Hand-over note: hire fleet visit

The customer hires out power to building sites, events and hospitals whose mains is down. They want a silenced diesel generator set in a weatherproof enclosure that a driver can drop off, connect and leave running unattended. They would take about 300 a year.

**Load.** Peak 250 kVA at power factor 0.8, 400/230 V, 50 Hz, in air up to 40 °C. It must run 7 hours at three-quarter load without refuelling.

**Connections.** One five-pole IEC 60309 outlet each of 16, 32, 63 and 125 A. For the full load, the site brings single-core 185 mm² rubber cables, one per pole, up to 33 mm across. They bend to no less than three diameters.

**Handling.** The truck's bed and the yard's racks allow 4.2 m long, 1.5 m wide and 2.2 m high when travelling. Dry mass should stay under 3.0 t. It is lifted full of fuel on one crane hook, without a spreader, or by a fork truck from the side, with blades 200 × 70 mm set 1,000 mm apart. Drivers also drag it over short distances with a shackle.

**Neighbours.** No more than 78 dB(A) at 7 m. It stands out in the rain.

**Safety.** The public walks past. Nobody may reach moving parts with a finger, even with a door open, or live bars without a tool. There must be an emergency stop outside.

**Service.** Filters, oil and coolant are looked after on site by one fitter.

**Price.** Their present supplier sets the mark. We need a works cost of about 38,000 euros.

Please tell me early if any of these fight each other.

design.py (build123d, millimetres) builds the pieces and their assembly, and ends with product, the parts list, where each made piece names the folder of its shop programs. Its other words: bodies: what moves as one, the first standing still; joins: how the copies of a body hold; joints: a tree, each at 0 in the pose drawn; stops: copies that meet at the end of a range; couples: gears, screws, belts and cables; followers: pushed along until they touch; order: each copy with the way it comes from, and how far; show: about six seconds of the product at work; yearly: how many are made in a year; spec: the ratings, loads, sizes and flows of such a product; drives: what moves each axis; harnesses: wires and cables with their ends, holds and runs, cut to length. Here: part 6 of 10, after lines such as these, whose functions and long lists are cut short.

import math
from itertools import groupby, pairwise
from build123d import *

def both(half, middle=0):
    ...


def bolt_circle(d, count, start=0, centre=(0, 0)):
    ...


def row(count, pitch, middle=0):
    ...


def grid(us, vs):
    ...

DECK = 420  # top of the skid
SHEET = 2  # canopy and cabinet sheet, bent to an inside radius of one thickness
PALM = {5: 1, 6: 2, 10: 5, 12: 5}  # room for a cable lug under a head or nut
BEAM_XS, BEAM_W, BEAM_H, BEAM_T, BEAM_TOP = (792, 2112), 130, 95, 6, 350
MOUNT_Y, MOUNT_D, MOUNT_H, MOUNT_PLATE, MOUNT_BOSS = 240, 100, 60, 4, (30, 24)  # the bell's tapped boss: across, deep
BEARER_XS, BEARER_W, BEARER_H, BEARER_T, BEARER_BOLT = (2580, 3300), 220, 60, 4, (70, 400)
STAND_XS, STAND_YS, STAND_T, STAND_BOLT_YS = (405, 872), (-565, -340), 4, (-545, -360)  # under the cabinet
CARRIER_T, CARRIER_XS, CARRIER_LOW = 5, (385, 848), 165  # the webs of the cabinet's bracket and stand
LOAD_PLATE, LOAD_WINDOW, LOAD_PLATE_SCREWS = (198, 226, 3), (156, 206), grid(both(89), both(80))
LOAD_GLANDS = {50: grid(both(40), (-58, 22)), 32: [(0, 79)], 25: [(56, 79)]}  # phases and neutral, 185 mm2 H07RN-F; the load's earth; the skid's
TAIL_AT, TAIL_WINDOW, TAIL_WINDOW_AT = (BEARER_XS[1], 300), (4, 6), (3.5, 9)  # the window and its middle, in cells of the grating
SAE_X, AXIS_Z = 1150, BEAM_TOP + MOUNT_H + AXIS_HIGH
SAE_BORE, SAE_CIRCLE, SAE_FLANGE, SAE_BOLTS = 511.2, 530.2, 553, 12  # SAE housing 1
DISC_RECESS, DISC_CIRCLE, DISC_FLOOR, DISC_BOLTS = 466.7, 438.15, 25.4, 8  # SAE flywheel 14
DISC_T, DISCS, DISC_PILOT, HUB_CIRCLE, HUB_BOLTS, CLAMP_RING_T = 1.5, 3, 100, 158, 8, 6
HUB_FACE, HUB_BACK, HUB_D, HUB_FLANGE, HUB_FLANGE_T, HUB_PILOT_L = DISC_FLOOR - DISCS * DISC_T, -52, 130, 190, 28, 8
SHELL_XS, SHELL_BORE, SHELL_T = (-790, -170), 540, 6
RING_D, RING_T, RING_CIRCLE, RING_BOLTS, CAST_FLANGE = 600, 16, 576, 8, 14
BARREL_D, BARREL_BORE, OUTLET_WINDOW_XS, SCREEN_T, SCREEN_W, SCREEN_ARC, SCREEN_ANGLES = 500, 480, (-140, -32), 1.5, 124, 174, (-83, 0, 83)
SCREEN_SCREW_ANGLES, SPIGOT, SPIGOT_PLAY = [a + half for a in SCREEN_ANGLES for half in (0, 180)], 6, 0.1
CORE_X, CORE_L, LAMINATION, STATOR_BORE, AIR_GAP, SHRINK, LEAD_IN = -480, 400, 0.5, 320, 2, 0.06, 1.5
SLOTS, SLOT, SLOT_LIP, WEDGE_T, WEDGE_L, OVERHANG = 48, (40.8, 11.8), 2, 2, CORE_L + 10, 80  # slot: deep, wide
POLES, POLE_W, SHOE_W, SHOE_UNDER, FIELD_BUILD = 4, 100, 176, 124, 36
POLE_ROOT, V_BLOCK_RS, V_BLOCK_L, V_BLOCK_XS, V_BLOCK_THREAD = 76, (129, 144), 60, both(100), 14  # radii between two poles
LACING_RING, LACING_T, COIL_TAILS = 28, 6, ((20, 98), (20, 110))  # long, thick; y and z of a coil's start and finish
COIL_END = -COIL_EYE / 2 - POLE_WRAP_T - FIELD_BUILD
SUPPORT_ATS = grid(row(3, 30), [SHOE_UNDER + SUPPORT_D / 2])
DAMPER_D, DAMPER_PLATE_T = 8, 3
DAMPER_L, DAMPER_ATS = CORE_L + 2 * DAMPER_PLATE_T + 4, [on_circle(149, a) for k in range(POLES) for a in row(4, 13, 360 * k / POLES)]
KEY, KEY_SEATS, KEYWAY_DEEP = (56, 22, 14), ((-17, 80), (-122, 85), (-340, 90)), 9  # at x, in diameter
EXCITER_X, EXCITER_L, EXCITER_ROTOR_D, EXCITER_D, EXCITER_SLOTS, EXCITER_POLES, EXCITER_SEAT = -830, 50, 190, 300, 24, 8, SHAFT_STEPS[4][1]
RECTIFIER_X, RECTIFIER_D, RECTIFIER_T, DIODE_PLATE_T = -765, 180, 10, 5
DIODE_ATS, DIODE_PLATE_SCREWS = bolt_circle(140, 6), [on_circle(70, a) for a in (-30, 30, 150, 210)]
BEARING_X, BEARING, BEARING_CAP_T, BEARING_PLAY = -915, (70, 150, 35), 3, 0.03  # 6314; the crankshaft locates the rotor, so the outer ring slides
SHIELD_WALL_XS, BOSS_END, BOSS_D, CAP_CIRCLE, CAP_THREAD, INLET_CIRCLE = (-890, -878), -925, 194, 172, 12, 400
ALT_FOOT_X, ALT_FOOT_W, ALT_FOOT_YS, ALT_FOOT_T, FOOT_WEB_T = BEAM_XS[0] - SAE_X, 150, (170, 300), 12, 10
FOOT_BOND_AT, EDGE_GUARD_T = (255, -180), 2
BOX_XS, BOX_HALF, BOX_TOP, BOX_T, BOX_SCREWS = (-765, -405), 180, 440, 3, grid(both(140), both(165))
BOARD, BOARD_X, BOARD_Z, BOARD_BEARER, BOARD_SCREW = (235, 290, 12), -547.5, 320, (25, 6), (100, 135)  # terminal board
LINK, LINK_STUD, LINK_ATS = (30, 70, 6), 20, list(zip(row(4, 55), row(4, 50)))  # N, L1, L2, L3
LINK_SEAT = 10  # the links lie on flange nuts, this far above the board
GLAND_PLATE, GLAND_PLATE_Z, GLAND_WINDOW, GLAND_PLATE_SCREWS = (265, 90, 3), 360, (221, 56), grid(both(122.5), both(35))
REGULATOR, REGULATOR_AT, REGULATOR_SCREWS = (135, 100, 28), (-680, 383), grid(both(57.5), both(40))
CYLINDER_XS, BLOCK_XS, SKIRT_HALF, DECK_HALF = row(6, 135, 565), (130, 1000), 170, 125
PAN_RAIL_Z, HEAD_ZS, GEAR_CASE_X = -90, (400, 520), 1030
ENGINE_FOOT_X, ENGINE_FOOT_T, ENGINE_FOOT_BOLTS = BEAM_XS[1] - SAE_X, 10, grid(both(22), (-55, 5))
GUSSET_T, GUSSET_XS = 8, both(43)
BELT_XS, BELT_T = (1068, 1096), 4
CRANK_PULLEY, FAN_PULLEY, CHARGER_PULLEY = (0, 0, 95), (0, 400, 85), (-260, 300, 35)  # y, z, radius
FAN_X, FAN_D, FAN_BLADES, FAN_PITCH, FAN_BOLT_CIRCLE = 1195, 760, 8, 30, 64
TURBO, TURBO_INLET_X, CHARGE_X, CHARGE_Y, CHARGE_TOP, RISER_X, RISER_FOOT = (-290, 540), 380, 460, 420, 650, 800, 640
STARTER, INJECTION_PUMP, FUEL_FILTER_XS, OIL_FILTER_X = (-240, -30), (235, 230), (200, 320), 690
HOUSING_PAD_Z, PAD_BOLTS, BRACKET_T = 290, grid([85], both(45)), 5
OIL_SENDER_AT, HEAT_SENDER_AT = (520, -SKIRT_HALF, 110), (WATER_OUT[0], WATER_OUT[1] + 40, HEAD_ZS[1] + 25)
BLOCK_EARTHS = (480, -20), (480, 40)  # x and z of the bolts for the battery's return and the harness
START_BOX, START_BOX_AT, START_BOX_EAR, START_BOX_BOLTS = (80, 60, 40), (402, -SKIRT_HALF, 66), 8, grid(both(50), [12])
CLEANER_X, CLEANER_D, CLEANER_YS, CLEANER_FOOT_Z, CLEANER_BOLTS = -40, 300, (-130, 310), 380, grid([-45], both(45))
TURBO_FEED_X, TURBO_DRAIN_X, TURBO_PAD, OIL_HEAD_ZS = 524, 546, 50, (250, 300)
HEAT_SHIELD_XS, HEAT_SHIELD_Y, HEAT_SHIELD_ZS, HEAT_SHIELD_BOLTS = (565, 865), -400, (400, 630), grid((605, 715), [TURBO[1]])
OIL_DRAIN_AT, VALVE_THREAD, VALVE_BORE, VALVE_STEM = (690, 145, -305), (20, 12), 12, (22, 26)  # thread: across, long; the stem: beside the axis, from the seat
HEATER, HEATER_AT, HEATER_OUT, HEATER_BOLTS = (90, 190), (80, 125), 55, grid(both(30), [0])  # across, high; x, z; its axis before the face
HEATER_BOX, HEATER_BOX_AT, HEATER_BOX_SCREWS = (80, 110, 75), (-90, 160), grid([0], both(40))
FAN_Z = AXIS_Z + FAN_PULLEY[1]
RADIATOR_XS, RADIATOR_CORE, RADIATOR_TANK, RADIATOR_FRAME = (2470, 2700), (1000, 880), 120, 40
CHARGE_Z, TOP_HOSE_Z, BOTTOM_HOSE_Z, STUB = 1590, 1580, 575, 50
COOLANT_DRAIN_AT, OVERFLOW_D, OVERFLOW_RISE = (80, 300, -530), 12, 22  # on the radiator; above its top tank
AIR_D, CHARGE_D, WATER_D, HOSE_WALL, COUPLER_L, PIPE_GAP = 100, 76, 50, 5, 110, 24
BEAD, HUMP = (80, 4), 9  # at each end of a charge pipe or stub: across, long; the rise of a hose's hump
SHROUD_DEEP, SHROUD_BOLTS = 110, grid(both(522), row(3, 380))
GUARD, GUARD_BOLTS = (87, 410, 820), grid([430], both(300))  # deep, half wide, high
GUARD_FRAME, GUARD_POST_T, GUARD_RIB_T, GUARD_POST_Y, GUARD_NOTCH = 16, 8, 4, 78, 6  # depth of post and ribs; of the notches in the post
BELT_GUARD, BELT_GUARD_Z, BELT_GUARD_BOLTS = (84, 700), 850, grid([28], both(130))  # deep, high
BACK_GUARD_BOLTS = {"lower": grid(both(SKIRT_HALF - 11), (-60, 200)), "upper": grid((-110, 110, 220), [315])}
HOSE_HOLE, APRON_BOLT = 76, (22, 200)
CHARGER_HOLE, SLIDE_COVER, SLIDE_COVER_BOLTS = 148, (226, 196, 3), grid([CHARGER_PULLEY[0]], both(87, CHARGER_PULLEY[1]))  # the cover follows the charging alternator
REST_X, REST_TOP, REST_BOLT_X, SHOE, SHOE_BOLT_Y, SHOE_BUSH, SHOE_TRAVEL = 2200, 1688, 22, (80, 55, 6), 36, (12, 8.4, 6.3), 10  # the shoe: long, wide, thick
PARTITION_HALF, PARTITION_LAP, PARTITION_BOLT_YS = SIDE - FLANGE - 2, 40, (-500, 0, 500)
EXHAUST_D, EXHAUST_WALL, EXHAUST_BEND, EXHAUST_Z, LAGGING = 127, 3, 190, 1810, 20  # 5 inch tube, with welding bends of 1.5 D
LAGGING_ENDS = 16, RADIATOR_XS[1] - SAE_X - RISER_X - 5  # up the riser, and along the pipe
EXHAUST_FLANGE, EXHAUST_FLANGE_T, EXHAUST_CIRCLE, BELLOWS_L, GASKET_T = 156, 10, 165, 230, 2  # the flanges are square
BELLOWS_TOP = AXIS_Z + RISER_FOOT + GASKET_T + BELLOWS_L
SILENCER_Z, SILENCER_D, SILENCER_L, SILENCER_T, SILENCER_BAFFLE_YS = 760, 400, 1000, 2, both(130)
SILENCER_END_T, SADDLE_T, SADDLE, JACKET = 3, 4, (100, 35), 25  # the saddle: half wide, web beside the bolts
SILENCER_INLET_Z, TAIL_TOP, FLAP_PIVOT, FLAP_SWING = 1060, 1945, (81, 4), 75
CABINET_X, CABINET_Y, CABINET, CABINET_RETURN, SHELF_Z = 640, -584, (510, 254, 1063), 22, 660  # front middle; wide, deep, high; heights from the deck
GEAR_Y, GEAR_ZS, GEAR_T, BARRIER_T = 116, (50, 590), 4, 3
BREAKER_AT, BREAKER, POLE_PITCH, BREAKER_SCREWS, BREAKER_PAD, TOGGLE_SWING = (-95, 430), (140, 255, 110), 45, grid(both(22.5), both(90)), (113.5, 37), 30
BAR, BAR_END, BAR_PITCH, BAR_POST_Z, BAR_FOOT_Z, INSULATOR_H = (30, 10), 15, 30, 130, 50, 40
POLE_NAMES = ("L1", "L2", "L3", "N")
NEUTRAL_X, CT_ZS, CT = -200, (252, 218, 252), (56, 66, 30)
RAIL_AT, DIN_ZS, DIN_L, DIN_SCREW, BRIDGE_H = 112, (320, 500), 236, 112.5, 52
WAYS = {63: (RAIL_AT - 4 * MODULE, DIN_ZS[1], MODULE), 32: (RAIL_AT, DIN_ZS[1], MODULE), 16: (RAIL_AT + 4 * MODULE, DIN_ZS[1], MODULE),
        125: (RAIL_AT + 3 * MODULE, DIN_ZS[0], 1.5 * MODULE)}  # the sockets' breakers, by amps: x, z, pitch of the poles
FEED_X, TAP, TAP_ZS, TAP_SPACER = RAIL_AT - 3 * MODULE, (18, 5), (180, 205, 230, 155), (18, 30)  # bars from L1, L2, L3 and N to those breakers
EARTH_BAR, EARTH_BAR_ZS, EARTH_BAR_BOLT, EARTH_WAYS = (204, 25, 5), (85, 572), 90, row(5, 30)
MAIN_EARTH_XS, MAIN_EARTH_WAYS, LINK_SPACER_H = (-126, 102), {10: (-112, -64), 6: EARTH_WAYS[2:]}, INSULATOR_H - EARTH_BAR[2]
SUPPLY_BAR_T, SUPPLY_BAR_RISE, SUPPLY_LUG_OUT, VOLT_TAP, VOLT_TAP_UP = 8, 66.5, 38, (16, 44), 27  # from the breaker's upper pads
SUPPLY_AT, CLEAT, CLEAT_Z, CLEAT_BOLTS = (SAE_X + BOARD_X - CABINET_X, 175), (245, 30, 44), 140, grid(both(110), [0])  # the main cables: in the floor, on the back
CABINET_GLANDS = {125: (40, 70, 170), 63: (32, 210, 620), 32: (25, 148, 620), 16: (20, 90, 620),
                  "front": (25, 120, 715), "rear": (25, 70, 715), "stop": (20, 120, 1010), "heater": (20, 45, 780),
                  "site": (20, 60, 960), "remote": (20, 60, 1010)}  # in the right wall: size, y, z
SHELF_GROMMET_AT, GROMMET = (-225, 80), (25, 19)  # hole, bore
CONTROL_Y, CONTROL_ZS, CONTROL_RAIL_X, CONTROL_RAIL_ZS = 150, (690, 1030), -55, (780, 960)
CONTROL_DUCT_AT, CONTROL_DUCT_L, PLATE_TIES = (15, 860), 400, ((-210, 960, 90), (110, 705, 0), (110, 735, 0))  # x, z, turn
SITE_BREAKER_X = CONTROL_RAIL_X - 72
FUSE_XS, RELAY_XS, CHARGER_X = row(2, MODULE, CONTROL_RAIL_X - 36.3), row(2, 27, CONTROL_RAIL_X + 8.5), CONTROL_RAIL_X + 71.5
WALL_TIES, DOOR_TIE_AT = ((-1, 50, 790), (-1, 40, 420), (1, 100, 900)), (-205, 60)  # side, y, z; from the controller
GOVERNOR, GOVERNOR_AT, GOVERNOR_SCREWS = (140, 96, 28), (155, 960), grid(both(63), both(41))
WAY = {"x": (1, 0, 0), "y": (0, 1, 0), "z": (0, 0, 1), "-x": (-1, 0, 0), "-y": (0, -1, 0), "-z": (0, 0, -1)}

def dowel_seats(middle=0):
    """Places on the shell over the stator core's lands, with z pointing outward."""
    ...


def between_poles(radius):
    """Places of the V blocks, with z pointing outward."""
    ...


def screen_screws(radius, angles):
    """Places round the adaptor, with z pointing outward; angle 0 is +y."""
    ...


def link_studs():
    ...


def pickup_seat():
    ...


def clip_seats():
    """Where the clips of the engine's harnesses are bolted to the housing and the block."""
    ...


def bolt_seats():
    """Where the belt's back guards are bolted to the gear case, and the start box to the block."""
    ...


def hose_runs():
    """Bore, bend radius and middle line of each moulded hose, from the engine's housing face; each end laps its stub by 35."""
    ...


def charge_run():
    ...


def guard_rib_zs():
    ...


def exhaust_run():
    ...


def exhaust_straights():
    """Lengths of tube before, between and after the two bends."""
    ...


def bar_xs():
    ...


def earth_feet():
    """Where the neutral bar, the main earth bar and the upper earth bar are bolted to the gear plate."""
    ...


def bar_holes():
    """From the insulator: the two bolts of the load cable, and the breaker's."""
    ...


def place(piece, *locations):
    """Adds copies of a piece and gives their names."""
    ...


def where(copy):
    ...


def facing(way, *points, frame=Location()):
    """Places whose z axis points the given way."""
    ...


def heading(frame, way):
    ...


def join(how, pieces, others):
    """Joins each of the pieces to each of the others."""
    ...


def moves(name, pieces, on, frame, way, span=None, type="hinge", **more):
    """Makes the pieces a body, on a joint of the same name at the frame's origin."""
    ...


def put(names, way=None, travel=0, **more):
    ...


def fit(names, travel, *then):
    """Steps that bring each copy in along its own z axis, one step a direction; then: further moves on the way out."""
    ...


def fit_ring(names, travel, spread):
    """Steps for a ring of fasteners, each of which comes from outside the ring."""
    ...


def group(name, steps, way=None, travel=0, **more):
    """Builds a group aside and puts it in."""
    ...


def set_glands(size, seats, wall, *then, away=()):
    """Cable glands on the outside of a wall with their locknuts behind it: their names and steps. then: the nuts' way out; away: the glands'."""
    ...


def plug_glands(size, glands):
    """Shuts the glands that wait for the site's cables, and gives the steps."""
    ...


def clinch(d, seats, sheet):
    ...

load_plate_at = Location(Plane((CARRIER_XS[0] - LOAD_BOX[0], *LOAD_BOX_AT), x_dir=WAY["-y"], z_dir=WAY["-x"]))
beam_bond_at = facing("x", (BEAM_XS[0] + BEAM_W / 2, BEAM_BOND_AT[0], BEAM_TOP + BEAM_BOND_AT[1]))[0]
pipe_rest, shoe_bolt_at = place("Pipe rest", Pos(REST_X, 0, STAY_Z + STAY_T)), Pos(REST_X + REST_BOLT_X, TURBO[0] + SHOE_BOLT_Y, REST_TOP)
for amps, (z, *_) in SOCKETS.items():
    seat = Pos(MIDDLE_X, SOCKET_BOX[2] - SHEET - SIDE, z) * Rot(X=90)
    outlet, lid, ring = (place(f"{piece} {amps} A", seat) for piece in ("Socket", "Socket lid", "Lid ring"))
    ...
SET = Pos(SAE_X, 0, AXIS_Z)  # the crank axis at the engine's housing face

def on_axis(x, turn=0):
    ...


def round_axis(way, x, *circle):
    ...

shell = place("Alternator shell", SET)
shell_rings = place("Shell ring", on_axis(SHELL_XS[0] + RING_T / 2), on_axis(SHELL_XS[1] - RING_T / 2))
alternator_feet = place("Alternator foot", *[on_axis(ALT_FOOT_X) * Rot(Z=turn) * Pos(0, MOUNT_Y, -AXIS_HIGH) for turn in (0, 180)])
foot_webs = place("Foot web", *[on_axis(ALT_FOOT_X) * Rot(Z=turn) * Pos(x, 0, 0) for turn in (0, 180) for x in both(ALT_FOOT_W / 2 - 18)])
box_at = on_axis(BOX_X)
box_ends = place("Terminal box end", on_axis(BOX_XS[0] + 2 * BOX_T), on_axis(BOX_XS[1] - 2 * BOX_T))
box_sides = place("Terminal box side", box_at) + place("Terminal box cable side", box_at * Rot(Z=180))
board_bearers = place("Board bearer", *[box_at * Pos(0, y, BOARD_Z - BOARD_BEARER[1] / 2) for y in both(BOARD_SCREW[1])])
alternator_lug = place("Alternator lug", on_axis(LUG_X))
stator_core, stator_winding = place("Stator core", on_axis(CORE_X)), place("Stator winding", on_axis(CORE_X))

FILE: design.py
wedges = place("Slot wedge", *[on_axis(CORE_X, 360 * k / SLOTS) * Pos(0, STATOR_BORE / 2 + SLOT_LIP + WEDGE_T / 2, 0) for k in range(SLOTS)])
liners = place("Slot liner", *[where(wedge) * Pos(0, (WEDGE_T + SLOT[0]) / 2, 0) for wedge in wedges])
join("glue", liners + wedges, stator_core)
join("glue", stator_winding, liners[::SLOTS // POLES])
dowels, edge_guard = place("Stator dowel", *[SET * seat for seat in dowel_seats(CORE_X)]), place("Edge guard", SET)
join("press", dowels, shell + stator_core)
join("glue", edge_guard, shell)

board_at = SET * Pos(BOARD_X, 0, BOARD_Z + BOARD[2])  # its upper face
terminal_links = place("Terminal link", *[board_at * Pos(x, y, LINK_SEAT + LINK[2] / 2) for x, y in LINK_ATS])
link_bolts = place("Bolt M10x50", *facing("-z", *[(x, y, -BOARD[2]) for x, y in link_studs()], frame=board_at))
# Link and lug are pressed between two steel nuts by a conical spring washer; the board lies outside that grip
seat_nuts = place("Flange nut M10", *facing("-z", *[(x, y, LINK_SEAT) for x, y in link_studs()], frame=board_at))
link_nuts = place("Terminal nut M10", *[board_at * Pos(x, y, LINK_SEAT + LINK[2] + PALM[10]) for x, y in link_studs()])
board_steps = (put(place("Terminal board", board_at * Pos(0, 0, -BOARD[2] / 2))) + fit(link_bolts, 60) + put(seat_nuts, "z", 45)
               + put(terminal_links, "z", 40) + fit(link_nuts, 30))
regulator_at, gland_plate_at = SET * Pos(REGULATOR_AT[0], BOX_HALF - BOX_T, REGULATOR_AT[1]) * Rot(X=90), SET * Pos(BOARD_X, -BOX_HALF, GLAND_PLATE_Z) * Rot(X=90)
regulator = place("Voltage regulator", regulator_at)
power_glands, power_gland_steps = set_glands(32, [gland_plate_at * Pos(x, 0, GLAND_PLATE[2]) for x, _ in LINK_ATS], GLAND_PLATE[2])
terminal_steps = (fit(regulator, 40, (0, 0, 130)) + fit(place("Button screw M4", *facing("-z", *[(u, v, -BOX_T) for u, v in REGULATOR_SCREWS], frame=regulator_at)), 130)
                  + group("terminal board", board_steps, "z", 140) + fit(place("Flange bolt M6x20", *[board_at * Pos(x, y, 0) for x, y in grid(*map(both, BOARD_SCREW))]), 130)
                  + group("gland plate", put(place("Gland plate", gland_plate_at)) + power_gland_steps, "-y", 140)
                  + fit(place("Flange bolt M6x12", *[gland_plate_at * Pos(u, v, GLAND_PLATE[2]) for u, v in GLAND_PLATE_SCREWS]), 140))

shaft = place("Rotor shaft", SET)
keys = place("Shaft key", *[SET * Pos(x, 0, d / 2 - KEYWAY_DEEP) for x, d in KEY_SEATS])
rotor_core, field_coils = place("Rotor core", on_axis(CORE_X)), place("Field coil", *[on_axis(CORE_X, 360 * k / POLES) for k in range(POLES)])
alternator_fan, hub = place("Alternator fan", SET), place("Coupling hub", SET)
discs, clamp_ring = place("Coupling disc", *[on_axis(HUB_FACE + k * DISC_T) for k in range(DISCS)]), place("Disc clamp ring", on_axis(DISC_FLOOR))
hub_bolts = place("Bolt M12x35", *round_axis("x", DISC_FLOOR + CLAMP_RING_T, HUB_CIRCLE, HUB_BOLTS))
damper_plates = place("Damper plate", *[on_axis(x) for x in both((CORE_L + DAMPER_PLATE_T) / 2, CORE_X)])
damper_bars = place("Damper bar", *[SET * Pos(CORE_X, y, z) for y, z in DAMPER_ATS])
DIODE_FACE = RECTIFIER_X + DIODE_PLATE_T
rectifier, diode_plates = place("Rectifier disc", on_axis(RECTIFIER_X)), place("Diode plate", on_axis(RECTIFIER_X), on_axis(RECTIFIER_X, 180))

# The plus plate, toward -y, takes the diodes whose stud is the cathode, and the minus plate those whose stud is the anode
diodes = [place("Diode" if y < 0 else "Reverse diode", *facing("x", (DIODE_FACE, y, z), frame=SET))[0] for y, z in DIODE_ATS]
varistor = place("Varistor", on_axis(DIODE_FACE, 180))
plate_screws = place("Cap screw M5x16", *facing("x", *[(DIODE_FACE + PALM[5], y, z) for y, z in DIODE_PLATE_SCREWS], frame=SET))
exciter_rotor, exciter_winding = place("Exciter rotor core", on_axis(EXCITER_X)), place("Exciter winding", on_axis(EXCITER_X))
inner_ring, outer_ring = (place(f"Bearing {ring} ring", *facing("x", (BEARING_X, 0, 0), frame=SET)) for ring in ("inner", "outer"))
join("press", rotor_core + alternator_fan + hub + rectifier + exciter_rotor + inner_ring, shaft)  # shrunk on
join("solder", damper_bars, damper_plates)  # brazed by torch
pole_wraps = place("Pole wrap", *map(where, field_coils))
coil_supports = place("Coil support", *[where(coil) * Pos(-LACING_RING / 4, *at) for coil in field_coils for at in SUPPORT_ATS])
lacing_ring = place("Lacing ring", on_axis(CORE_X + COIL_END))
join("glue", lacing_ring, field_coils)
v_blocks, v_bolts = (place(piece, *[on_axis(CORE_X) * at for at in between_poles(radius)]) for piece, radius in (("V block", 0), ("Flange bolt M8x80", V_BLOCK_RS[1])))
join("glue", pole_wraps + coil_supports + damper_plates, rotor_core)
for coil, wrap in zip(field_coils, pole_wraps):
    join("glue", [coil], [wrap])
join("glue", exciter_winding, exciter_rotor)
rotor = (shaft + keys + rotor_core + damper_plates + damper_bars + field_coils + alternator_fan + hub + discs + clamp_ring + hub_bolts
         + rectifier + diode_plates + diodes + varistor + plate_screws + exciter_rotor + exciter_winding + inner_ring + pole_wraps + coil_supports + lacing_ring + v_blocks + v_bolts)
pole_steps = (put(rotor_core) + put(damper_bars + coil_supports, "x", 460) + put(damper_plates[:1], "-x", 60) + put(damper_plates[1:], "x", 60)
              + put(pole_wraps, in_place="wound") + put(field_coils, in_place="wound") + put(lacing_ring, "-x", 40) + fit(v_blocks, 50) + fit(v_bolts, 100))
rotor_steps = (put(shaft) + put(keys, "z", 30) + group("wound rotor", pole_steps, "-x", 720)
               + put(alternator_fan, "x", 200) + put(hub, "x", 90) + [step for disc in discs + clamp_ring for step in put([disc], "x", 30)] + fit(hub_bolts, 50)
               + group("rectifier", put(rectifier) + put(diode_plates, "x", 20) + fit(diodes, 30) + put(varistor, "x", 40) + fit(plate_screws, 45), "-x", 200)
               + group("exciter armature", put(exciter_rotor) + put(exciter_winding, in_place="wound"), "-x", 150) + put(inner_ring + outer_ring, "-x", 50))

end_shield, exciter_stator = place("End shield", SET), place("Exciter stator core", on_axis(EXCITER_X))
exciter_coils = place("Exciter field coil", *[on_axis(EXCITER_X, 360 * k / EXCITER_POLES) for k in range(EXCITER_POLES)])
join("glue", exciter_coils, exciter_stator)
join("press", exciter_stator, end_shield)
shield_steps = put(end_shield) + group("exciter field", put(exciter_stator) + put(exciter_coils, in_place="wound"), "x", 110)

ALTERNATOR_STEPS = (put(shell) + put(shell_rings[:1], "-x", 30) + put(shell_rings[1:], "x", 30) + put(foot_webs, "-z", 250) + put(alternator_feet, "-z", 60)
                    + put(box_ends + alternator_lug, "z", 120) + put(board_bearers, "z", 130) + put(box_sides, "z", 260)
                    + group("wound stator", put(stator_core) + put(liners, "x", 420) + put(stator_winding, in_place="wound") + put(wedges, "x", 500), "x", 620)
                    + fit(dowels, 40) + put(edge_guard, in_place="threaded")
                    + put(place("Adaptor", SET), "x", 30) + fit_ring(place("Bolt M10x30", *round_axis("x", SHELL_XS[1] + CAST_FLANGE, RING_CIRCLE, RING_BOLTS, 22.5)), 40, 30)
                    + group("rotor", rotor_steps, "x", 950) + group("end shield", shield_steps, "-x", 160)
                    + fit(place("Bolt M10x30", *round_axis("-x", SHELL_XS[0] - CAST_FLANGE, RING_CIRCLE, RING_BOLTS, 22.5)), 160)
                    + put(place("Inlet screen", on_axis(SHIELD_WALL_XS[0])) + place("Bearing cap", on_axis(BOSS_END)), "-x", 60)
                    + fit(place("Flange bolt M6x12", *round_axis("-x", SHIELD_WALL_XS[0] - SCREEN_T, INLET_CIRCLE, 4), *round_axis("-x", BOSS_END - BEARING_CAP_T, CAP_CIRCLE, 4, 45)), 60)
                    + terminal_steps)
lid_steps = (put(place("Terminal box lid", box_at * Pos(0, 0, BOX_TOP + SHEET) * Rot(X=-90)), "z", 900)
             + fit(place("Flange bolt M6x12", *[box_at * Pos(x, y, BOX_TOP + SHEET) for x, y in BOX_SCREWS]), 900))


# ---------------------------------------------------------------- engine, coupled to the alternator and lowered onto the mounts


def drain_valve(name, seat):
    """Screws a ball valve into a port and gives the step."""
    valve, lever = place("Drain valve", seat), place("Drain lever", seat * Pos(0, *VALVE_STEM))
    moves(name, lever, "frame", where(lever[0]), "-y", [0, 90], holds_by=valve + lever)
    return put(valve + lever, heading(seat, "z"), 350)


engine_block, crankshaft, belt = place("Engine block", SET), place("Crankshaft", SET), place("Fan belt", SET)
fan_at, charger_at = SET * Pos(0, *FAN_PULLEY[:2]), SET * Pos(0, *CHARGER_PULLEY[:2])
fan_hub, charger_pulley = place("Fan hub", fan_at), place("Charger pulley", charger_at)
engine = (engine_block + crankshaft + fan_hub + charger_pulley + place("Oil filter", SET * Pos(OIL_FILTER_X, -240, OIL_HEAD_ZS[0]))
          + place("Fuel filter", *[SET * Pos(x, DECK_HALF + 120, HEAD_ZS[0] + 50) for x in FUEL_FILTER_XS]))
for piece in ("Sump", "Cylinder head", "Rocker cover", "Exhaust manifold", "Compressor", "Injection pump", "Injector pipes", "Starter", "Charging alternator",
              "Dipstick", "Breather", "Turbo oil feed", "Turbo oil drain", "Fuel inlet pipe", "Fuel suction pipe", "Fuel lift pipe", "Fuel gallery pipe", "Fuel return pipe"):
    engine += place(piece, SET)
oil_sender, heat_sender = place("Oil pressure sender", *facing("-y", OIL_SENDER_AT, frame=SET)), place("Coolant sender", *facing("y", HEAT_SENDER_AT, frame=SET))
speed_pickup = place("Speed pickup", SET * pickup_seat())
engine_clips = dict(zip(clip_seats(), place("Conduit clip", *[SET * seat for seat in clip_seats().values()])))
clip_bolts = place("Flange bolt M6x12", *[where(clip) * Pos(0, 0, 2) for clip in engine_clips.values()])
block_earths = place("Bolt M10x20", *facing("-y", *[(x, -SKIRT_HALF - PALM[10], z) for x, z in BLOCK_EARTHS], frame=SET))
cooling_fan = place("Cooling fan", fan_at * Pos(FAN_X, 0, 0))
fan_bolts = place("Bolt M10x30", *facing("x", *[(FAN_X + 6, y, z) for y, z in bolt_circle(FAN_BOLT_CIRCLE, 4)], frame=fan_at))
engine_feet_at = [on_axis(ENGINE_FOOT_X) * Rot(Z=turn) for turn in (0, 180)]
engine_feet = place("Engine foot", *engine_feet_at)
foot_steps = []
for foot, way in zip(engine_feet, ("y", "-y")):
    gussets = place("Foot gusset", *[where(foot) * Pos(x, 0, 0) for x in GUSSET_XS])
    join("weld", gussets, [foot])
    foot_steps += group(foot.lower(), put([foot]) + put(gussets, way, 120), way, 300)
start_box_at = SET * Pos(START_BOX_AT) * Rot(X=90)
start_box = place("Start box", start_box_at)
dressing_steps = (fit(start_box, 10, (0, 0, 70), (0, -300, 0)) + fit(place("Flange bolt M6x20", *[SET * seat * Pos(0, 0, START_BOX_EAR) for seat in bolt_seats()["start box"]]), 300)
                  + put(place("Lower back guard", on_axis(GEAR_CASE_X)), "-z", 500) + put(place("Upper back guard", on_axis(GEAR_CASE_X)), "z", 400)
                  + fit(place("Flange bolt M6x12", *[SET * seat * Pos(0, 0, SHEET) for name in BACK_GUARD_BOLTS for seat in bolt_seats()[name]]), 200)
                  + put(place("Slide cover", on_axis(GEAR_CASE_X + SHEET)), "x", 200)
                  + fit(place("Flange bolt M6x12", *facing("-x", *[(GEAR_CASE_X, *at) for at in SLIDE_COVER_BOLTS], frame=SET)), 15, (0, -250, 0)))
engine_foot_bolts = place("Bolt M12x35", *[at for foot in engine_feet_at for at in facing("y", *[(u, SKIRT_HALF + ENGINE_FOOT_T, v) for u, v in ENGINE_FOOT_BOLTS], frame=foot)])
housing_bolts = place("Bolt M10x30", *round_axis("-x", -CAST_FLANGE, SAE_CIRCLE, SAE_BOLTS, 15))
disc_bolts = place("Bolt M12x25", *round_axis("-x", HUB_FACE, DISC_CIRCLE, DISC_BOLTS, 22.5))
outlet_screens = place("Outlet screen", SET, on_axis(0, 180))
screen_bolts = place("Flange bolt M6x12", *[SET * at for at in screen_screws(BARREL_D / 2 + SCREEN_T, SCREEN_SCREW_ANGLES)])
cleaner_steps = (put(place("Air cleaner", SET)) + put(place("Cleaner bracket", SET), "-z", 40)
                 + fit(place("Flange bolt M8x16", *facing("-z", *[(x, y, CLEANER_FOOT_Z - BRACKET_T) for x, y in CLEANER_BOLTS], frame=SET)), 110))
set_steps = (put(engine) + fit([*oil_sender, *heat_sender, *speed_pickup, *engine_clips.values()], 500) + fit(clip_bolts + block_earths, 500)
             + drain_valve("oil drain", SET * Location(Plane(OIL_DRAIN_AT, x_dir=WAY["-x"], z_dir=WAY["y"])))
             + dressing_steps + put(belt, in_place="wound") + put(cooling_fan, "x", 60) + fit(fan_bolts, 70)
             + foot_steps + fit(engine_foot_bolts, 50)
             + group("alternator", ALTERNATOR_STEPS, "-x", 80) + fit_ring(housing_bolts, 40, 40) + fit(disc_bolts, 80)
             + put(outlet_screens[:1], "y", 100) + put(outlet_screens[1:], "-y", 100) + fit(screen_bolts, 60)
             + group("air cleaner", cleaner_steps, "z", 400) + fit(place("Flange bolt M8x16", *[SET * Pos(x, y, HOUSING_PAD_Z + BRACKET_T) for x, y in PAD_BOLTS]), 30))
mount_bolts = place("Bolt M16x30", *[Pos(x, y, BEAM_TOP + MOUNT_H + t) for y in both(MOUNT_Y) for x, t in zip(BEAM_XS, (ALT_FOOT_T, ENGINE_FOOT_T))])
moves("crankshaft", crankshaft + disc_bolts + rotor, "frame", on_axis(BLOCK_XS[0]), "-x")
moves("cooling fan", fan_hub + cooling_fan + fan_bolts, "frame", fan_at * Pos(BELT_XS[0], 0, 0), "-x")
moves("charging alternator", charger_pulley, "frame", charger_at * Pos(BELT_XS[0], 0, 0), "-x")

# ---------------------------------------------------------------- radiator, hoses and exhaust

radiator_at = Pos(RADIATOR_XS[0], 0, FAN_Z)
radiator = place("Radiator", radiator_at)
shroud, guards_at = place("Fan shroud", radiator_at * Pos(-SHROUD_DEEP, 0, 0)), [radiator_at * Pos(-SHROUD_DEEP, 0, 0) * Rot(X=turn) for turn in (0, 180)]
guard_nuts = place("Clinch nut M6", *[at for guard in guards_at for at in facing("x", *[(SHEET, y, z) for y, z in GUARD_BOLTS], frame=guard)])
join("press", guard_nuts, shroud)
guards = place("Fan guard", *[at * Pos(-GUARD[0], 0, 0) for at in guards_at])
belt_guards_at = [Pos(RADIATOR_XS[0] - SHROUD_DEEP - GUARD[0], 0, BELT_GUARD_Z) * Rot(X=turn) for turn in (0, 180)]
apron_at = radiator_at * Pos(-SHROUD_DEEP - GUARD[0], 0, -GUARD[2] / 2)
guard_steps, belt_guard_steps = [], []
for guard, at in zip(guards, belt_guards_at):
    nuts = place("Clinch nut M6", *facing("-y", *[(x, GUARD[1] - SHEET, z) for x, z in BELT_GUARD_BOLTS], frame=at))
    join("press", nuts, [guard])
    nuts += clinch(6, [apron_at * Pos(APRON_BOLT[0], APRON_BOLT[1] * heading(at, "y")[1], SHEET)], [guard])
    ribs, post = place("Guard rib", *[where(guard) * Pos(SHEET, 0, z) for z in guard_rib_zs()]), place("Guard post", where(guard) * Pos(SHEET, GUARD_POST_Y, 0))
    join("weld", ribs + post, [guard])
    join("weld", ribs, post)
    guard_steps += group(guard.lower(), put([guard]) + put(ribs, "x", 100) + put(post, "x", 100) + fit(nuts, 30, (100, 0, 0)), heading(at, "y"), 700)
    belt_guard_steps += put(place("Belt guard", at), heading(at, "y"), 700) + fit(place("Flange bolt M6x12", *facing("y", *[(x, GUARD[1] + SHEET, z) for x, z in BELT_GUARD_BOLTS], frame=at)), 260)
radiator_steps = (put(radiator + place("Radiator core", radiator_at) + place("Charge cooler core", radiator_at) + place("Overflow hose", radiator_at))
                  + drain_valve("coolant drain", radiator_at * Location(Plane(COOLANT_DRAIN_AT, x_dir=WAY["-y"], z_dir=WAY["-x"])))
                  + group("shroud", put(shroud) + fit(guard_nuts, 120), "-x", 80)
                  + fit(place("Flange bolt M8x16", *facing("-x", *[(-SHEET, y, z) for y, z in SHROUD_BOLTS], frame=radiator_at)), 130))
cooling_steps = (group("radiator", radiator_steps, path=[[60, 0, 0], [0, 0, 1200]])
                 + fit(place("Bolt M10x20", *[Pos(x, y, DECK + 8) for x, y in grid(both(BEARER_BOLT[0], BEARER_XS[0]), both(BEARER_BOLT[1]))]), 30)
                 + guard_steps + fit(place("Flange bolt M6x12", *[at for guard in guards_at for at in facing("-x", *[(-SHEET, y, z) for y, z in GUARD_BOLTS], frame=guard)]), 30)
                 + put(place("Belt apron", apron_at), "y", 1100)
                 + fit(place("Flange bolt M6x12", *facing("-z", *[(APRON_BOLT[0], y, -SHEET) for y in both(APRON_BOLT[1])], frame=apron_at)), 40))


def clip_hose(hose, bore, ends, stubs):
    """A worm-drive clip squeezes each end of a hose onto its stub."""
    clips = place(f"Hose clip {bore + 2 * HOSE_WALL}", *ends)
    join("press", stubs, hose)
    join("clamp", clips, hose)
    return put(clips, in_place="opened")


hose_stubs = {"Intake hose": ["Air cleaner-1", "Compressor-1"], "Top hose": ["Cylinder head-1", *radiator], "Bottom hose": engine_block + radiator}
for name, (bore, _, (first, corner, last)) in hose_runs().items():
    hose = place(name, SET)
    cooling_steps += put(hose, in_place="threaded")
    cooling_steps += clip_hose(hose, bore, [facing(tuple(Vector(corner) - Vector(end)), end, frame=SET)[0] * Pos(0, 0, 16) for end in (first, last)], hose_stubs[name])
for y, stub in zip(both(CHARGE_Y), ("Compressor-1", "Cylinder head-1")):
    charge_pipe = place("Charge pipe", SET * Pos(CHARGE_X, y, CHARGE_TOP + PIPE_GAP))
    beads = place("Bead ring", *[where(*charge_pipe) * at * Pos(0, 0, -BEAD[1]) for at in facing("-z", charge_run()[0]) + facing("x", charge_run()[-1])])
    join("weld", beads, charge_pipe)
    cooling_steps += group(f"charge pipe {charge_pipe[0][-1]}", put(charge_pipe) + fit(beads, 20), "z", 450)
    for gap, other in ((SET * Pos(CHARGE_X, y, CHARGE_TOP + PIPE_GAP / 2), stub), (facing("x", (RADIATOR_XS[0] - STUB - PIPE_GAP / 2, y, CHARGE_Z))[0], radiator[0])):
        coupler = place("Charge hose", gap)
        cooling_steps += put(coupler, in_place="threaded") + clip_hose(coupler, CHARGE_D, [gap * Pos(0, 0, z) for z in both(COUPLER_L / 2 - 22)], charge_pipe + [other])


def bolt_flange(piece, way, x, z):
    """Bolts or nuts on one side of two exhaust flanges whose gasket lies on z."""
    seat = z + GASKET_T / 2 + WAY[way][2] * (GASKET_T / 2 + EXHAUST_FLANGE_T)
    return fit_ring(place(piece, *facing(way, *[(u, v, seat) for u, v in bolt_circle(EXHAUST_CIRCLE, 4, 45, (x, TURBO[0]))])), 40, 40)


silencer_at, riser_x = Pos(BEARER_XS[1], 0, SILENCER_Z), SAE_X + RISER_X
gaskets = place("Exhaust gasket", Pos(BEARER_XS[1], TURBO[0], SILENCER_INLET_Z), Pos(riser_x, TURBO[0], BELLOWS_TOP), Pos(riser_x, TURBO[0], AXIS_Z + RISER_FOOT))
*flange_seats, bellows_seat = (where(gasket) * Pos(0, 0, GASKET_T) for gasket in gaskets)
silencer = place("Silencer shell", silencer_at)
silencer_baffles = place("Silencer baffle", *[silencer_at * Pos(0, y, 0) * Rot(Y=turn) for y, turn in zip(SILENCER_BAFFLE_YS, (0, 180))])
silencer_ends = place("Silencer end", *[silencer_at * Pos(0, y, 0) for y in both(SILENCER_L / 2 - 8)])
silencer_inlet, tail_pipe = place("Silencer inlet", silencer_at * Pos(0, TURBO[0], 0)), place("Tail pipe", silencer_at * Pos(0, TAIL_AT[1], 0))
saddles = place("Silencer saddle", *[Pos(BEARER_XS[1], 0, DECK) * Rot(Z=turn) * Pos(0, BEARER_BOLT[1], 0) for turn in (0, 180)])
inlet_flange = place("Exhaust flange", Pos(BEARER_XS[1], TURBO[0], SILENCER_INLET_Z - EXHAUST_FLANGE_T))
pipe_flanges = place("Exhaust flange", *flange_seats)
run_at, (RISE, _, FALL) = flange_seats[1] * Pos(0, 0, EXHAUST_FLANGE_T), exhaust_straights()
exhaust_riser, down_pipe = place("Exhaust riser", run_at), place("Exhaust down pipe", flange_seats[0] * Pos(0, 0, EXHAUST_FLANGE_T))
exhaust_bends = place("Exhaust bend", run_at * Pos(0, 0, RISE), where(*down_pipe) * Pos(0, 0, FALL) * Rot(Z=180))
exhaust_pipe = place("Exhaust pipe", run_at * Pos(EXHAUST_BEND, 0, RISE + EXHAUST_BEND) * Rot(Y=90))
pipe_bridges = place("Pipe bridge", *map(where, silencer_inlet + tail_pipe))
rain_collar, rain_flap = place("Rain cap collar", Pos(*TAIL_AT, TAIL_TOP)), place("Rain cap flap", Pos(*TAIL_AT, TAIL_TOP))
join("weld", silencer_baffles + silencer_ends + silencer_inlet + tail_pipe + pipe_bridges + saddles, silencer)
for stub, bridge in zip(silencer_inlet + tail_pipe, pipe_bridges):
    join("weld", [stub], [bridge])
join("weld", inlet_flange, silencer_inlet)
pipe_shoe, jacket = place("Pipe shoe", shoe_bolt_at * Pos(0, -SHOE_BOLT_Y, 0)), place("Silencer jacket", silencer_at)
join("weld", exhaust_bends + pipe_shoe, exhaust_pipe)
join("weld", pipe_flanges[1:] + exhaust_bends[:1], exhaust_riser)
join("weld", pipe_flanges[:1] + exhaust_bends[1:], down_pipe)
join("clamp", rain_collar, tail_pipe)
moves("rain flap", rain_flap, "frame", Pos(*TAIL_AT, TAIL_TOP) * Pos(FLAP_PIVOT[0], 0, FLAP_PIVOT[1]), "y", [0, FLAP_SWING], holds_by="load")
silencer_steps = (put(silencer) + put(silencer_baffles[:1], "-y", 400) + put(silencer_baffles[1:], "y", 400) + put(pipe_bridges[:1], "-y", 320) + put(pipe_bridges[1:], "y", 320)
                  + put(silencer_inlet + tail_pipe, "z", 220) + put(silencer_ends[:1], "-y", 30) + put(silencer_ends[1:], "y", 30) + put(inlet_flange, "z", 30) + put(saddles, "-z", 60))
run_steps = (put(exhaust_pipe) + put(exhaust_bends[:1], "-x", 30) + put(exhaust_bends[1:], "x", 30) + put(exhaust_riser + down_pipe, "-z", 30)
             + put(pipe_flanges + pipe_shoe, "-z", 30))
lap_bolts = [(RADIATOR_XS[1], y, EXHAUST_Z + PARTITION_LAP / 2) for y in PARTITION_BOLT_YS]
partition, partition_seals = place("Partition", Pos(RADIATOR_XS[1], 0, FAN_Z)), place("Partition seal", *[Pos(RADIATOR_XS[1], y, 0) for y in both(PARTITION_HALF + 8.5)])
partition_cap, lap_nuts = place("Partition cap", Pos(RADIATOR_XS[1] + SHEET, 0, EXHAUST_Z)), place("Clinch nut M8", *facing("x", *lap_bolts, frame=Pos(2 * SHEET, 0, 0)))
join("press", lap_nuts, partition_cap)
lagging = place("Exhaust lagging", run_at)
join("glue", partition_seals, partition)
lagging_bands = place("Lagging band", where(lagging[0]) * Pos(0, 0, LAGGING_ENDS[0] + 15), where(lagging[0]) * Pos(LAGGING_ENDS[1] - 40, 0, exhaust_run()[1][2]) * Rot(Y=90) * Rot(Z=90))
join("clamp", lagging_bands, lagging)
exhaust_steps = (put(partition, "z", 1500) + put(partition_seals[:1], "-y", 60) + put(partition_seals[1:], "y", 60)
                 + fit(place("Flange bolt M8x16", *facing("x", *[(RADIATOR_XS[1] + SHEET, y, FAN_Z + z) for y, z in SHROUD_BOLTS])), 50)
                 + group("silencer", silencer_steps, "z", 1500)
                 + fit(place("Bolt M10x20", *[Pos(x, y, DECK + SADDLE_T) for x, y in grid(both(BEARER_BOLT[0], BEARER_XS[1]), both(BEARER_BOLT[1]))]), 30)
                 + put(gaskets[2:], "z", 600) + put(place("Exhaust bellows", bellows_seat), "z", 600) + bolt_flange("Bolt M10x25", "z", riser_x, AXIS_Z + RISER_FOOT)
                 + put(gaskets[:2], "z", 900) + group("exhaust pipe", run_steps, "z", 850)
                 + bolt_flange("Bolt M10x35", "z", riser_x, BELLOWS_TOP) + bolt_flange("Nut M10", "-z", riser_x, BELLOWS_TOP)
                 + bolt_flange("Bolt M10x35", "z", BEARER_XS[1], SILENCER_INLET_Z) + bolt_flange("Nut M10", "-z", BEARER_XS[1], SILENCER_INLET_Z)
                 + group("partition cap", put(partition_cap) + fit(lap_nuts, 10), "z", 160) + fit(place("Flange bolt M8x16", *facing("-x", *lap_bolts)), 30)
                 + put(rain_collar + rain_flap, "z", 80) + put(lagging + jacket, in_place="tied")
                 + put(lagging_bands, in_place="opened") + put(place("Heat shield", SET), "-y", 250)
                 + fit(place("Flange bolt M8x16", *facing("-y", *[(x, HEAT_SHIELD_Y, z) for x, z in HEAT_SHIELD_BOLTS], frame=SET)), 250))
heater_at, heater_box_at = (where("Heater stand-1") * Pos(x, 0, z) for x, z in (HEATER_AT, HEATER_BOX_AT))
heater, heater_box = place("Coolant heater", heater_at), place("Heater switch box", heater_box_at)
heater_bolts = (place("Flange bolt M8x16", *facing("y", *[(u, STAND_T, v) for u, v in HEATER_BOLTS], frame=heater_at))
                + place("Flange bolt M6x12", *facing("y", *[(u, STAND_T, v) for u, v in HEATER_BOX_SCREWS], frame=heater_box_at)))
heater_steps = put(heater + heater_box, path=[[0, 0, 240], [0, 400, 0]]) + fit(heater_bolts, 30, (0, 0, 200))
frame_bonds = place("Terminal bolt M10x25", *facing("x", (ALT_FOOT_X + ALT_FOOT_W / 2 - 18 + FOOT_WEB_T / 2 + PALM[10], *FOOT_BOND_AT), frame=SET), beam_bond_at * Pos(0, 0, PALM[10]))
SET_STEPS = (group("engine and alternator", set_steps, "z", 400) + fit(mount_bolts[:2], 35, (0, -150, 0)) + fit(mount_bolts[2:], 35, (0, 150, 0))
             + fit(frame_bonds, 30, (0, 100, 0), (0, 0, 700)) + cooling_steps + belt_guard_steps + exhaust_steps + heater_steps)


# ---------------------------------------------------------------- cabinet and batteries

CASE = Pos(CABINET_X, CABINET_Y, DECK)


def on_gear_plate(x, z, out=0):
    """z points out of the cabinet and y up."""
    return CASE * Pos(x, GEAR_Y - out, z) * Rot(X=90)


def on_control_plate(x, z, out=0):
    return on_gear_plate(x, z, out + GEAR_Y - CONTROL_Y)


case, gear_plate = place("Cabinet case", CASE), place("Gear plate", CASE * Pos(0, GEAR_Y, 0))
cabinet_floor = place("Cabinet floor", CASE * Pos(0, CABINET[1] / 2, 0))
shelves = [place(piece, CASE * Pos(0, CABINET[1] / 2, z) * Rot(X=180))[0] for piece, z in (("Cabinet shelf", SHELF_Z + 10), ("Cabinet top", CABINET[2]))]
control_plate, grommet = place("Control plate", CASE * Pos(0, CONTROL_Y, 0)), place("Grommet", CASE * Pos(*SHELF_GROMMET_AT, SHELF_Z + 10))
join("snap", grommet, shelves[:1])
bridges = place("Rail bridge", *[on_gear_plate(RAIL_AT, z) for z in DIN_ZS])
join("weld", gear_plate + control_plate + cabinet_floor + shelves, case)  # spot welds
join("weld", bridges, gear_plate)
drip_roof = place("Drip roof", CASE * Pos(0, 0, CABINET[2]))
join("weld", drip_roof, shelves[1:])
cleat_at, supply_plate_at = CASE * Pos(SUPPLY_AT[0], CABINET[1], CLEAT_Z) * Rot(X=-90), CASE * Pos(*SUPPLY_AT, 0) * Rot(X=180)
floor_nuts = (clinch(8, [Pos(x, y, DECK + SHEET) for x, y in grid(STAND_XS, STAND_BOLT_YS)], cabinet_floor)
              + clinch(6, facing("-z", *[(u, v, -SHEET) for u, v in GLAND_PLATE_SCREWS], frame=supply_plate_at), cabinet_floor))
cleat_nuts = clinch(6, facing("-z", *[(u, v, -SHEET) for u, v in CLEAT_BOLTS], frame=cleat_at), case)
earth_nuts = clinch(8, [on_gear_plate(x, z, -GEAR_T) * Rot(X=180) for x, z in earth_feet()[:3]], gear_plate)
floor_bolts = place("Flange bolt M8x16", *facing("-z", *[(x, y, DECK - CARRIER_T) for x, y in grid(STAND_XS, STAND_BOLT_YS)]))
breaker_at = on_gear_plate(*BREAKER_AT, BARRIER_T)
main_breaker, toggle = place("Main breaker", breaker_at), place("Breaker toggle", breaker_at * Pos(0, 0, BREAKER[2] - 30))
moves("main breaker", toggle, "frame", where(toggle[0]), "-x", [0, TOGGLE_SWING], holds_by=main_breaker + toggle)
LOW_LUG_Z, HIGH_LUG_Z, SUPPLY_Z = (BAR_POST_Z + z for z in bar_holes())
bars = place("Load bar", *[on_gear_plate(x, BAR_POST_Z, INSULATOR_H) for x in bar_xs()])
transformers = place("Current transformer", *[CASE * Pos(x, GEAR_Y - INSULATOR_H - BAR[1] / 2, z) for x, z in zip(bar_xs(), CT_ZS)])
din_rails = place("DIN rail", *[on_gear_plate(RAIL_AT, z, BRIDGE_H) for z in DIN_ZS])
cabinet_steps = (put(case) + fit(cleat_nuts, 280) + group("gear plate", put(gear_plate) + put(bridges, "-y", 20) + fit(earth_nuts, 40), "-z", 620)
                 + group("cabinet floor", put(cabinet_floor) + fit(floor_nuts, 30), "-z", 30)
                 + put(shelves[:1], "z", 420) + put(control_plate, "z", 400) + put(shelves[1:], "z", 30) + put(drip_roof, "z", 30) + fit(grommet, 20, (30, 0, 0), (0, -120, 0))
                 + fit(place("Bar insulator", *[on_gear_plate(x, BAR_POST_Z) for x in bar_xs()[:3]]) + place("Neutral insulator", on_gear_plate(NEUTRAL_X, SUPPLY_Z)), 130)
                 + fit(place("Breaker barrier", breaker_at), 130) + put(main_breaker + toggle, "-y", 130)
                 + fit(place("Cap screw M5x30", *[breaker_at * Pos(u, v, 20) for u, v in BREAKER_SCREWS]), 130))
neutral_foot, linked_foot, free_foot, *upper_feet = earth_feet()
cabinet_steps += (fit(place("Neutral link", on_gear_plate(*neutral_foot)), 140)
                  + fit(place("Link spacer", on_gear_plate(*neutral_foot, EARTH_BAR[2]), on_gear_plate(*free_foot)) + place("Bar spacer", on_gear_plate(*linked_foot, EARTH_BAR[2])), 140))
for bar, transformer in zip(bars, transformers):
    join("clamp", [transformer], [bar])
    cabinet_steps += group(f"phase {bar[-1]}", put([bar]) + put([transformer], "z", 130), "-y", 130)

cabinet_steps += (put(bars[3:], "-y", 130) + fit(place("Flange bolt M8x20", *[on_gear_plate(x, BAR_POST_Z, INSULATOR_H + BAR[1]) for x in bar_xs()[:3]]), 100)
                  + fit(place("Terminal bolt M10x25", *[breaker_at * Pos(x, -BREAKER_PAD[0], BREAKER_PAD[1] + BAR[1]) for x in row(3, POLE_PITCH)]), 100))
supply_pads = [breaker_at * Pos(x, *BREAKER_PAD) for x in row(3, POLE_PITCH)]
lug_pads = [pad * Pos(0, SUPPLY_BAR_RISE, SUPPLY_LUG_OUT) * Rot(X=-90) for pad in supply_pads]
supply_bolts = place("Terminal bolt M10x35", on_gear_plate(NEUTRAL_X, SUPPLY_Z, INSULATOR_H + BAR[1] + PALM[10]), *[pad * Pos(0, 0, PALM[10]) for pad in lug_pads])
fused_taps = place("Fused tap", *[pad * Pos(0, VOLT_TAP_UP, SUPPLY_BAR_T) for pad in supply_pads])
for net, bar, pad in zip(POLE_NAMES, place("Supply bar", *supply_pads), lug_pads):
    cabinet_steps += group(f"supply bar {net}", put([bar]) + fit(clinch(10, [pad * Pos(0, 0, -SUPPLY_BAR_T) * Rot(X=180)], [bar]), 80), "-y", 100)
cabinet_steps += fit(place("Terminal bolt M10x25", *[pad * Pos(0, 0, SUPPLY_BAR_T) for pad in supply_pads]) + supply_bolts[:1] + fused_taps, 100)
for z in (HIGH_LUG_Z, LOW_LUG_Z):
    seats = [on_gear_plate(x, z, INSULATOR_H) for x in bar_xs()]
    cabinet_steps += (fit(place("Terminal bolt M10x35", *[seat * Pos(0, 0, BAR[1]) for seat in seats]), 100)
                      + fit(place("Nut M10", *[seat * Rot(X=180) for seat in seats]), 24, (0, 0, -130)))

way_breakers = {amps: place(f"Socket breaker {amps} A", on_gear_plate(x, z, BRIDGE_H + 2)) for amps, (x, z, _) in WAYS.items()}
chassis = place("Busbar chassis", on_gear_plate(RAIL_AT, DIN_ZS[0], BRIDGE_H + 2))


def fill_rail(din_rail, devices):
    """Slides devices onto a rail from its right end."""
    join("clamp", devices, [din_rail])
    return put([din_rail]) + [step for device in devices for step in put([device], "x", DIN_L)]


def cover_duct(duct):
    cover = place(f"{duct.rpartition('-')[0]} cover", where(duct))
    join("snap", cover, [duct])
    return cover[0]


def screw_rail(din_rail):
    return fit(place("Button screw M4", *[where(din_rail) * Pos(x, 0, 1) for x in both(DIN_SCREW)]), 170)


upper_breakers = way_breakers[63] + way_breakers[32] + way_breakers[16]
join("clamp", upper_breakers + way_breakers[125], chassis)  # their terminals grip its pins
way_steps = put(chassis) + group("lower row", fill_rail(din_rails[0], way_breakers[125]), "-z", 100) + group("upper row", fill_rail(din_rails[1], upper_breakers), "z", 20)
cabinet_steps += group("socket breakers", way_steps, "-y", 100) + screw_rail(din_rails[0]) + screw_rail(din_rails[1])
for pole in sorted(range(4), key=lambda k: -TAP_ZS[k]):
    seat = on_gear_plate(bar_xs()[pole], TAP_ZS[pole], INSULATOR_H + BAR[1])
    tap_bar = place(f"Tap bar {POLE_NAMES[pole]}", seat * Pos(0, 0, TAP_SPACER[1]))
    join("clamp", chassis, tap_bar)
    cabinet_steps += (fit(place("Bar spacer", seat), 100) + put(tap_bar, path=[[0, 0, -22], [0, -100, 0]])
                      + fit(place("Bolt M8x45", seat * Pos(0, 0, TAP_SPACER[1] + TAP[1])), 100))
EARTH_FACES = LINK_SPACER_H + BAR[1], TAP_SPACER[1] + EARTH_BAR[2]
earth_bars = (place("Main earth bar", on_gear_plate(RAIL_AT, EARTH_BAR_ZS[0], EARTH_FACES[0] - BAR[1] / 2))
              + place("Earth bar", on_gear_plate(RAIL_AT, EARTH_BAR_ZS[1], EARTH_FACES[1] - EARTH_BAR[2] / 2)))
earth_screws = [place("Flange bolt M6x12", *[on_gear_plate(RAIL_AT + x, z, face + PALM[6]) for x in xs]) for xs, z, face in zip((MAIN_EARTH_WAYS[6], EARTH_WAYS), EARTH_BAR_ZS, EARTH_FACES)]
earth_bolts = place("Terminal bolt M10x25", *[on_gear_plate(RAIL_AT + x, EARTH_BAR_ZS[0], EARTH_FACES[0] + palm) for x, palm in zip(MAIN_EARTH_WAYS[10], (0, PALM[10]))])  # the load cable's, the skid's
cabinet_steps += (fit(place("Bar spacer", *[on_gear_plate(*at) for at in upper_feet]), 140) + fit(earth_bars, 120)
                  + fit(place("Bolt M8x45", *[on_gear_plate(*at, EARTH_FACES[1]) for at in upper_feet])
                        + place("Flange bolt M8x60", on_gear_plate(*neutral_foot, INSULATOR_H + BAR[1]), *[on_gear_plate(*at, EARTH_FACES[0]) for at in (linked_foot, free_foot)]), 150)
                  + fit(earth_screws[0] + earth_screws[1] + earth_bolts, 120))

control_rails = place("DIN rail", *[on_control_plate(CONTROL_RAIL_X, z) for z in CONTROL_RAIL_ZS])
terminal_strip = place("Terminal strip", on_control_plate(CONTROL_RAIL_X, CONTROL_RAIL_ZS[0], 2))
fuses = [place(f"Fuse holder {amps} A", on_control_plate(x, CONTROL_RAIL_ZS[1], 2))[0] for x, amps in zip(FUSE_XS, (6, 12))]
site_breaker = place("Site breaker", on_control_plate(SITE_BREAKER_X, CONTROL_RAIL_ZS[1], 2))
relays, battery_charger = place("Relay", *[on_control_plate(x, CONTROL_RAIL_ZS[1], 2) for x in RELAY_XS]), place("Battery charger", on_control_plate(CHARGER_X, CONTROL_RAIL_ZS[1], 2))
governor = place("Speed governor", on_control_plate(*GOVERNOR_AT))
panel_duct, plate_ties = place("Panel duct", on_control_plate(*CONTROL_DUCT_AT)), place("Tie base", *[on_control_plate(x, z) * Rot(Z=turn) for x, z, turn in PLATE_TIES])
join("glue", panel_duct + plate_ties, control_plate)  # self-adhesive
cabinet_steps += (group("terminals", fill_rail(control_rails[0], terminal_strip), "-y", 170) + group("relays", fill_rail(control_rails[1], site_breaker + fuses + relays + battery_charger), "-y", 170)
                  + screw_rail(control_rails[0]) + screw_rail(control_rails[1]) + fit(governor + panel_duct + plate_ties, 170) + fit([cover_duct(*panel_duct)], 170)
                  + fit(place("Button screw M4x16", *[on_control_plate(*GOVERNOR_AT, 8) * Pos(u, v) for u, v in GOVERNOR_SCREWS]), 180))
cabinet_glands = {}
for name, (size, y, z) in CABINET_GLANDS.items():
    cabinet_glands[name], steps = set_glands(size, facing("x", (CABINET[0] / 2, y, z), frame=CASE), SHEET, (-15, 0, 0), (0, -y - 60, 0))
    cabinet_steps += steps
cleat = place("Cable cleat", cleat_at)
supply_glands, steps = set_glands(32, [supply_plate_at * Pos(x, 0, GLAND_PLATE[2]) for x, _ in LINK_ATS], GLAND_PLATE[2])
cabinet_steps += (plug_glands(20, cabinet_glands["site"] + cabinet_glands["remote"]) + group("supply glands", put(place("Gland plate", supply_plate_at)) + steps, "-z", 40)
                  + fit(place("Flange bolt M6x12", *[supply_plate_at * Pos(u, v, GLAND_PLATE[2]) for u, v in GLAND_PLATE_SCREWS]), 50)
                  + fit(cleat, 30) + fit(place("Flange bolt M6x55", *[cleat_at * Pos(u, v, CLEAT[2]) for u, v in CLEAT_BOLTS]), 70))
load_glands, load_steps = {}, put(place("Load gland plate", load_plate_at))
for size, ats in LOAD_GLANDS.items():
    load_glands[size], steps = set_glands(size, [load_plate_at * Pos(*at, LOAD_PLATE[2]) for at in ats], LOAD_PLATE[2])
    load_steps += steps
load_steps = (group("load glands", load_steps + plug_glands(50, load_glands[50]) + plug_glands(32, load_glands[32]), path=[[-20, 0, 0], [0, 0, 260]])
              + fit(place("Flange bolt M6x12", *[load_plate_at * Pos(*at, LOAD_PLATE[2]) for at in LOAD_PLATE_SCREWS]), 20))
INSIDE = CABINET[0] / 2 - SHEET
wall_ties = place("Tie base", *[CASE * Location(Plane((s * INSIDE, y, z), x_dir=WAY["z"], z_dir=(-s, 0, 0))) for s, y, z in WALL_TIES])
join("glue", wall_ties, case)  # self-adhesive
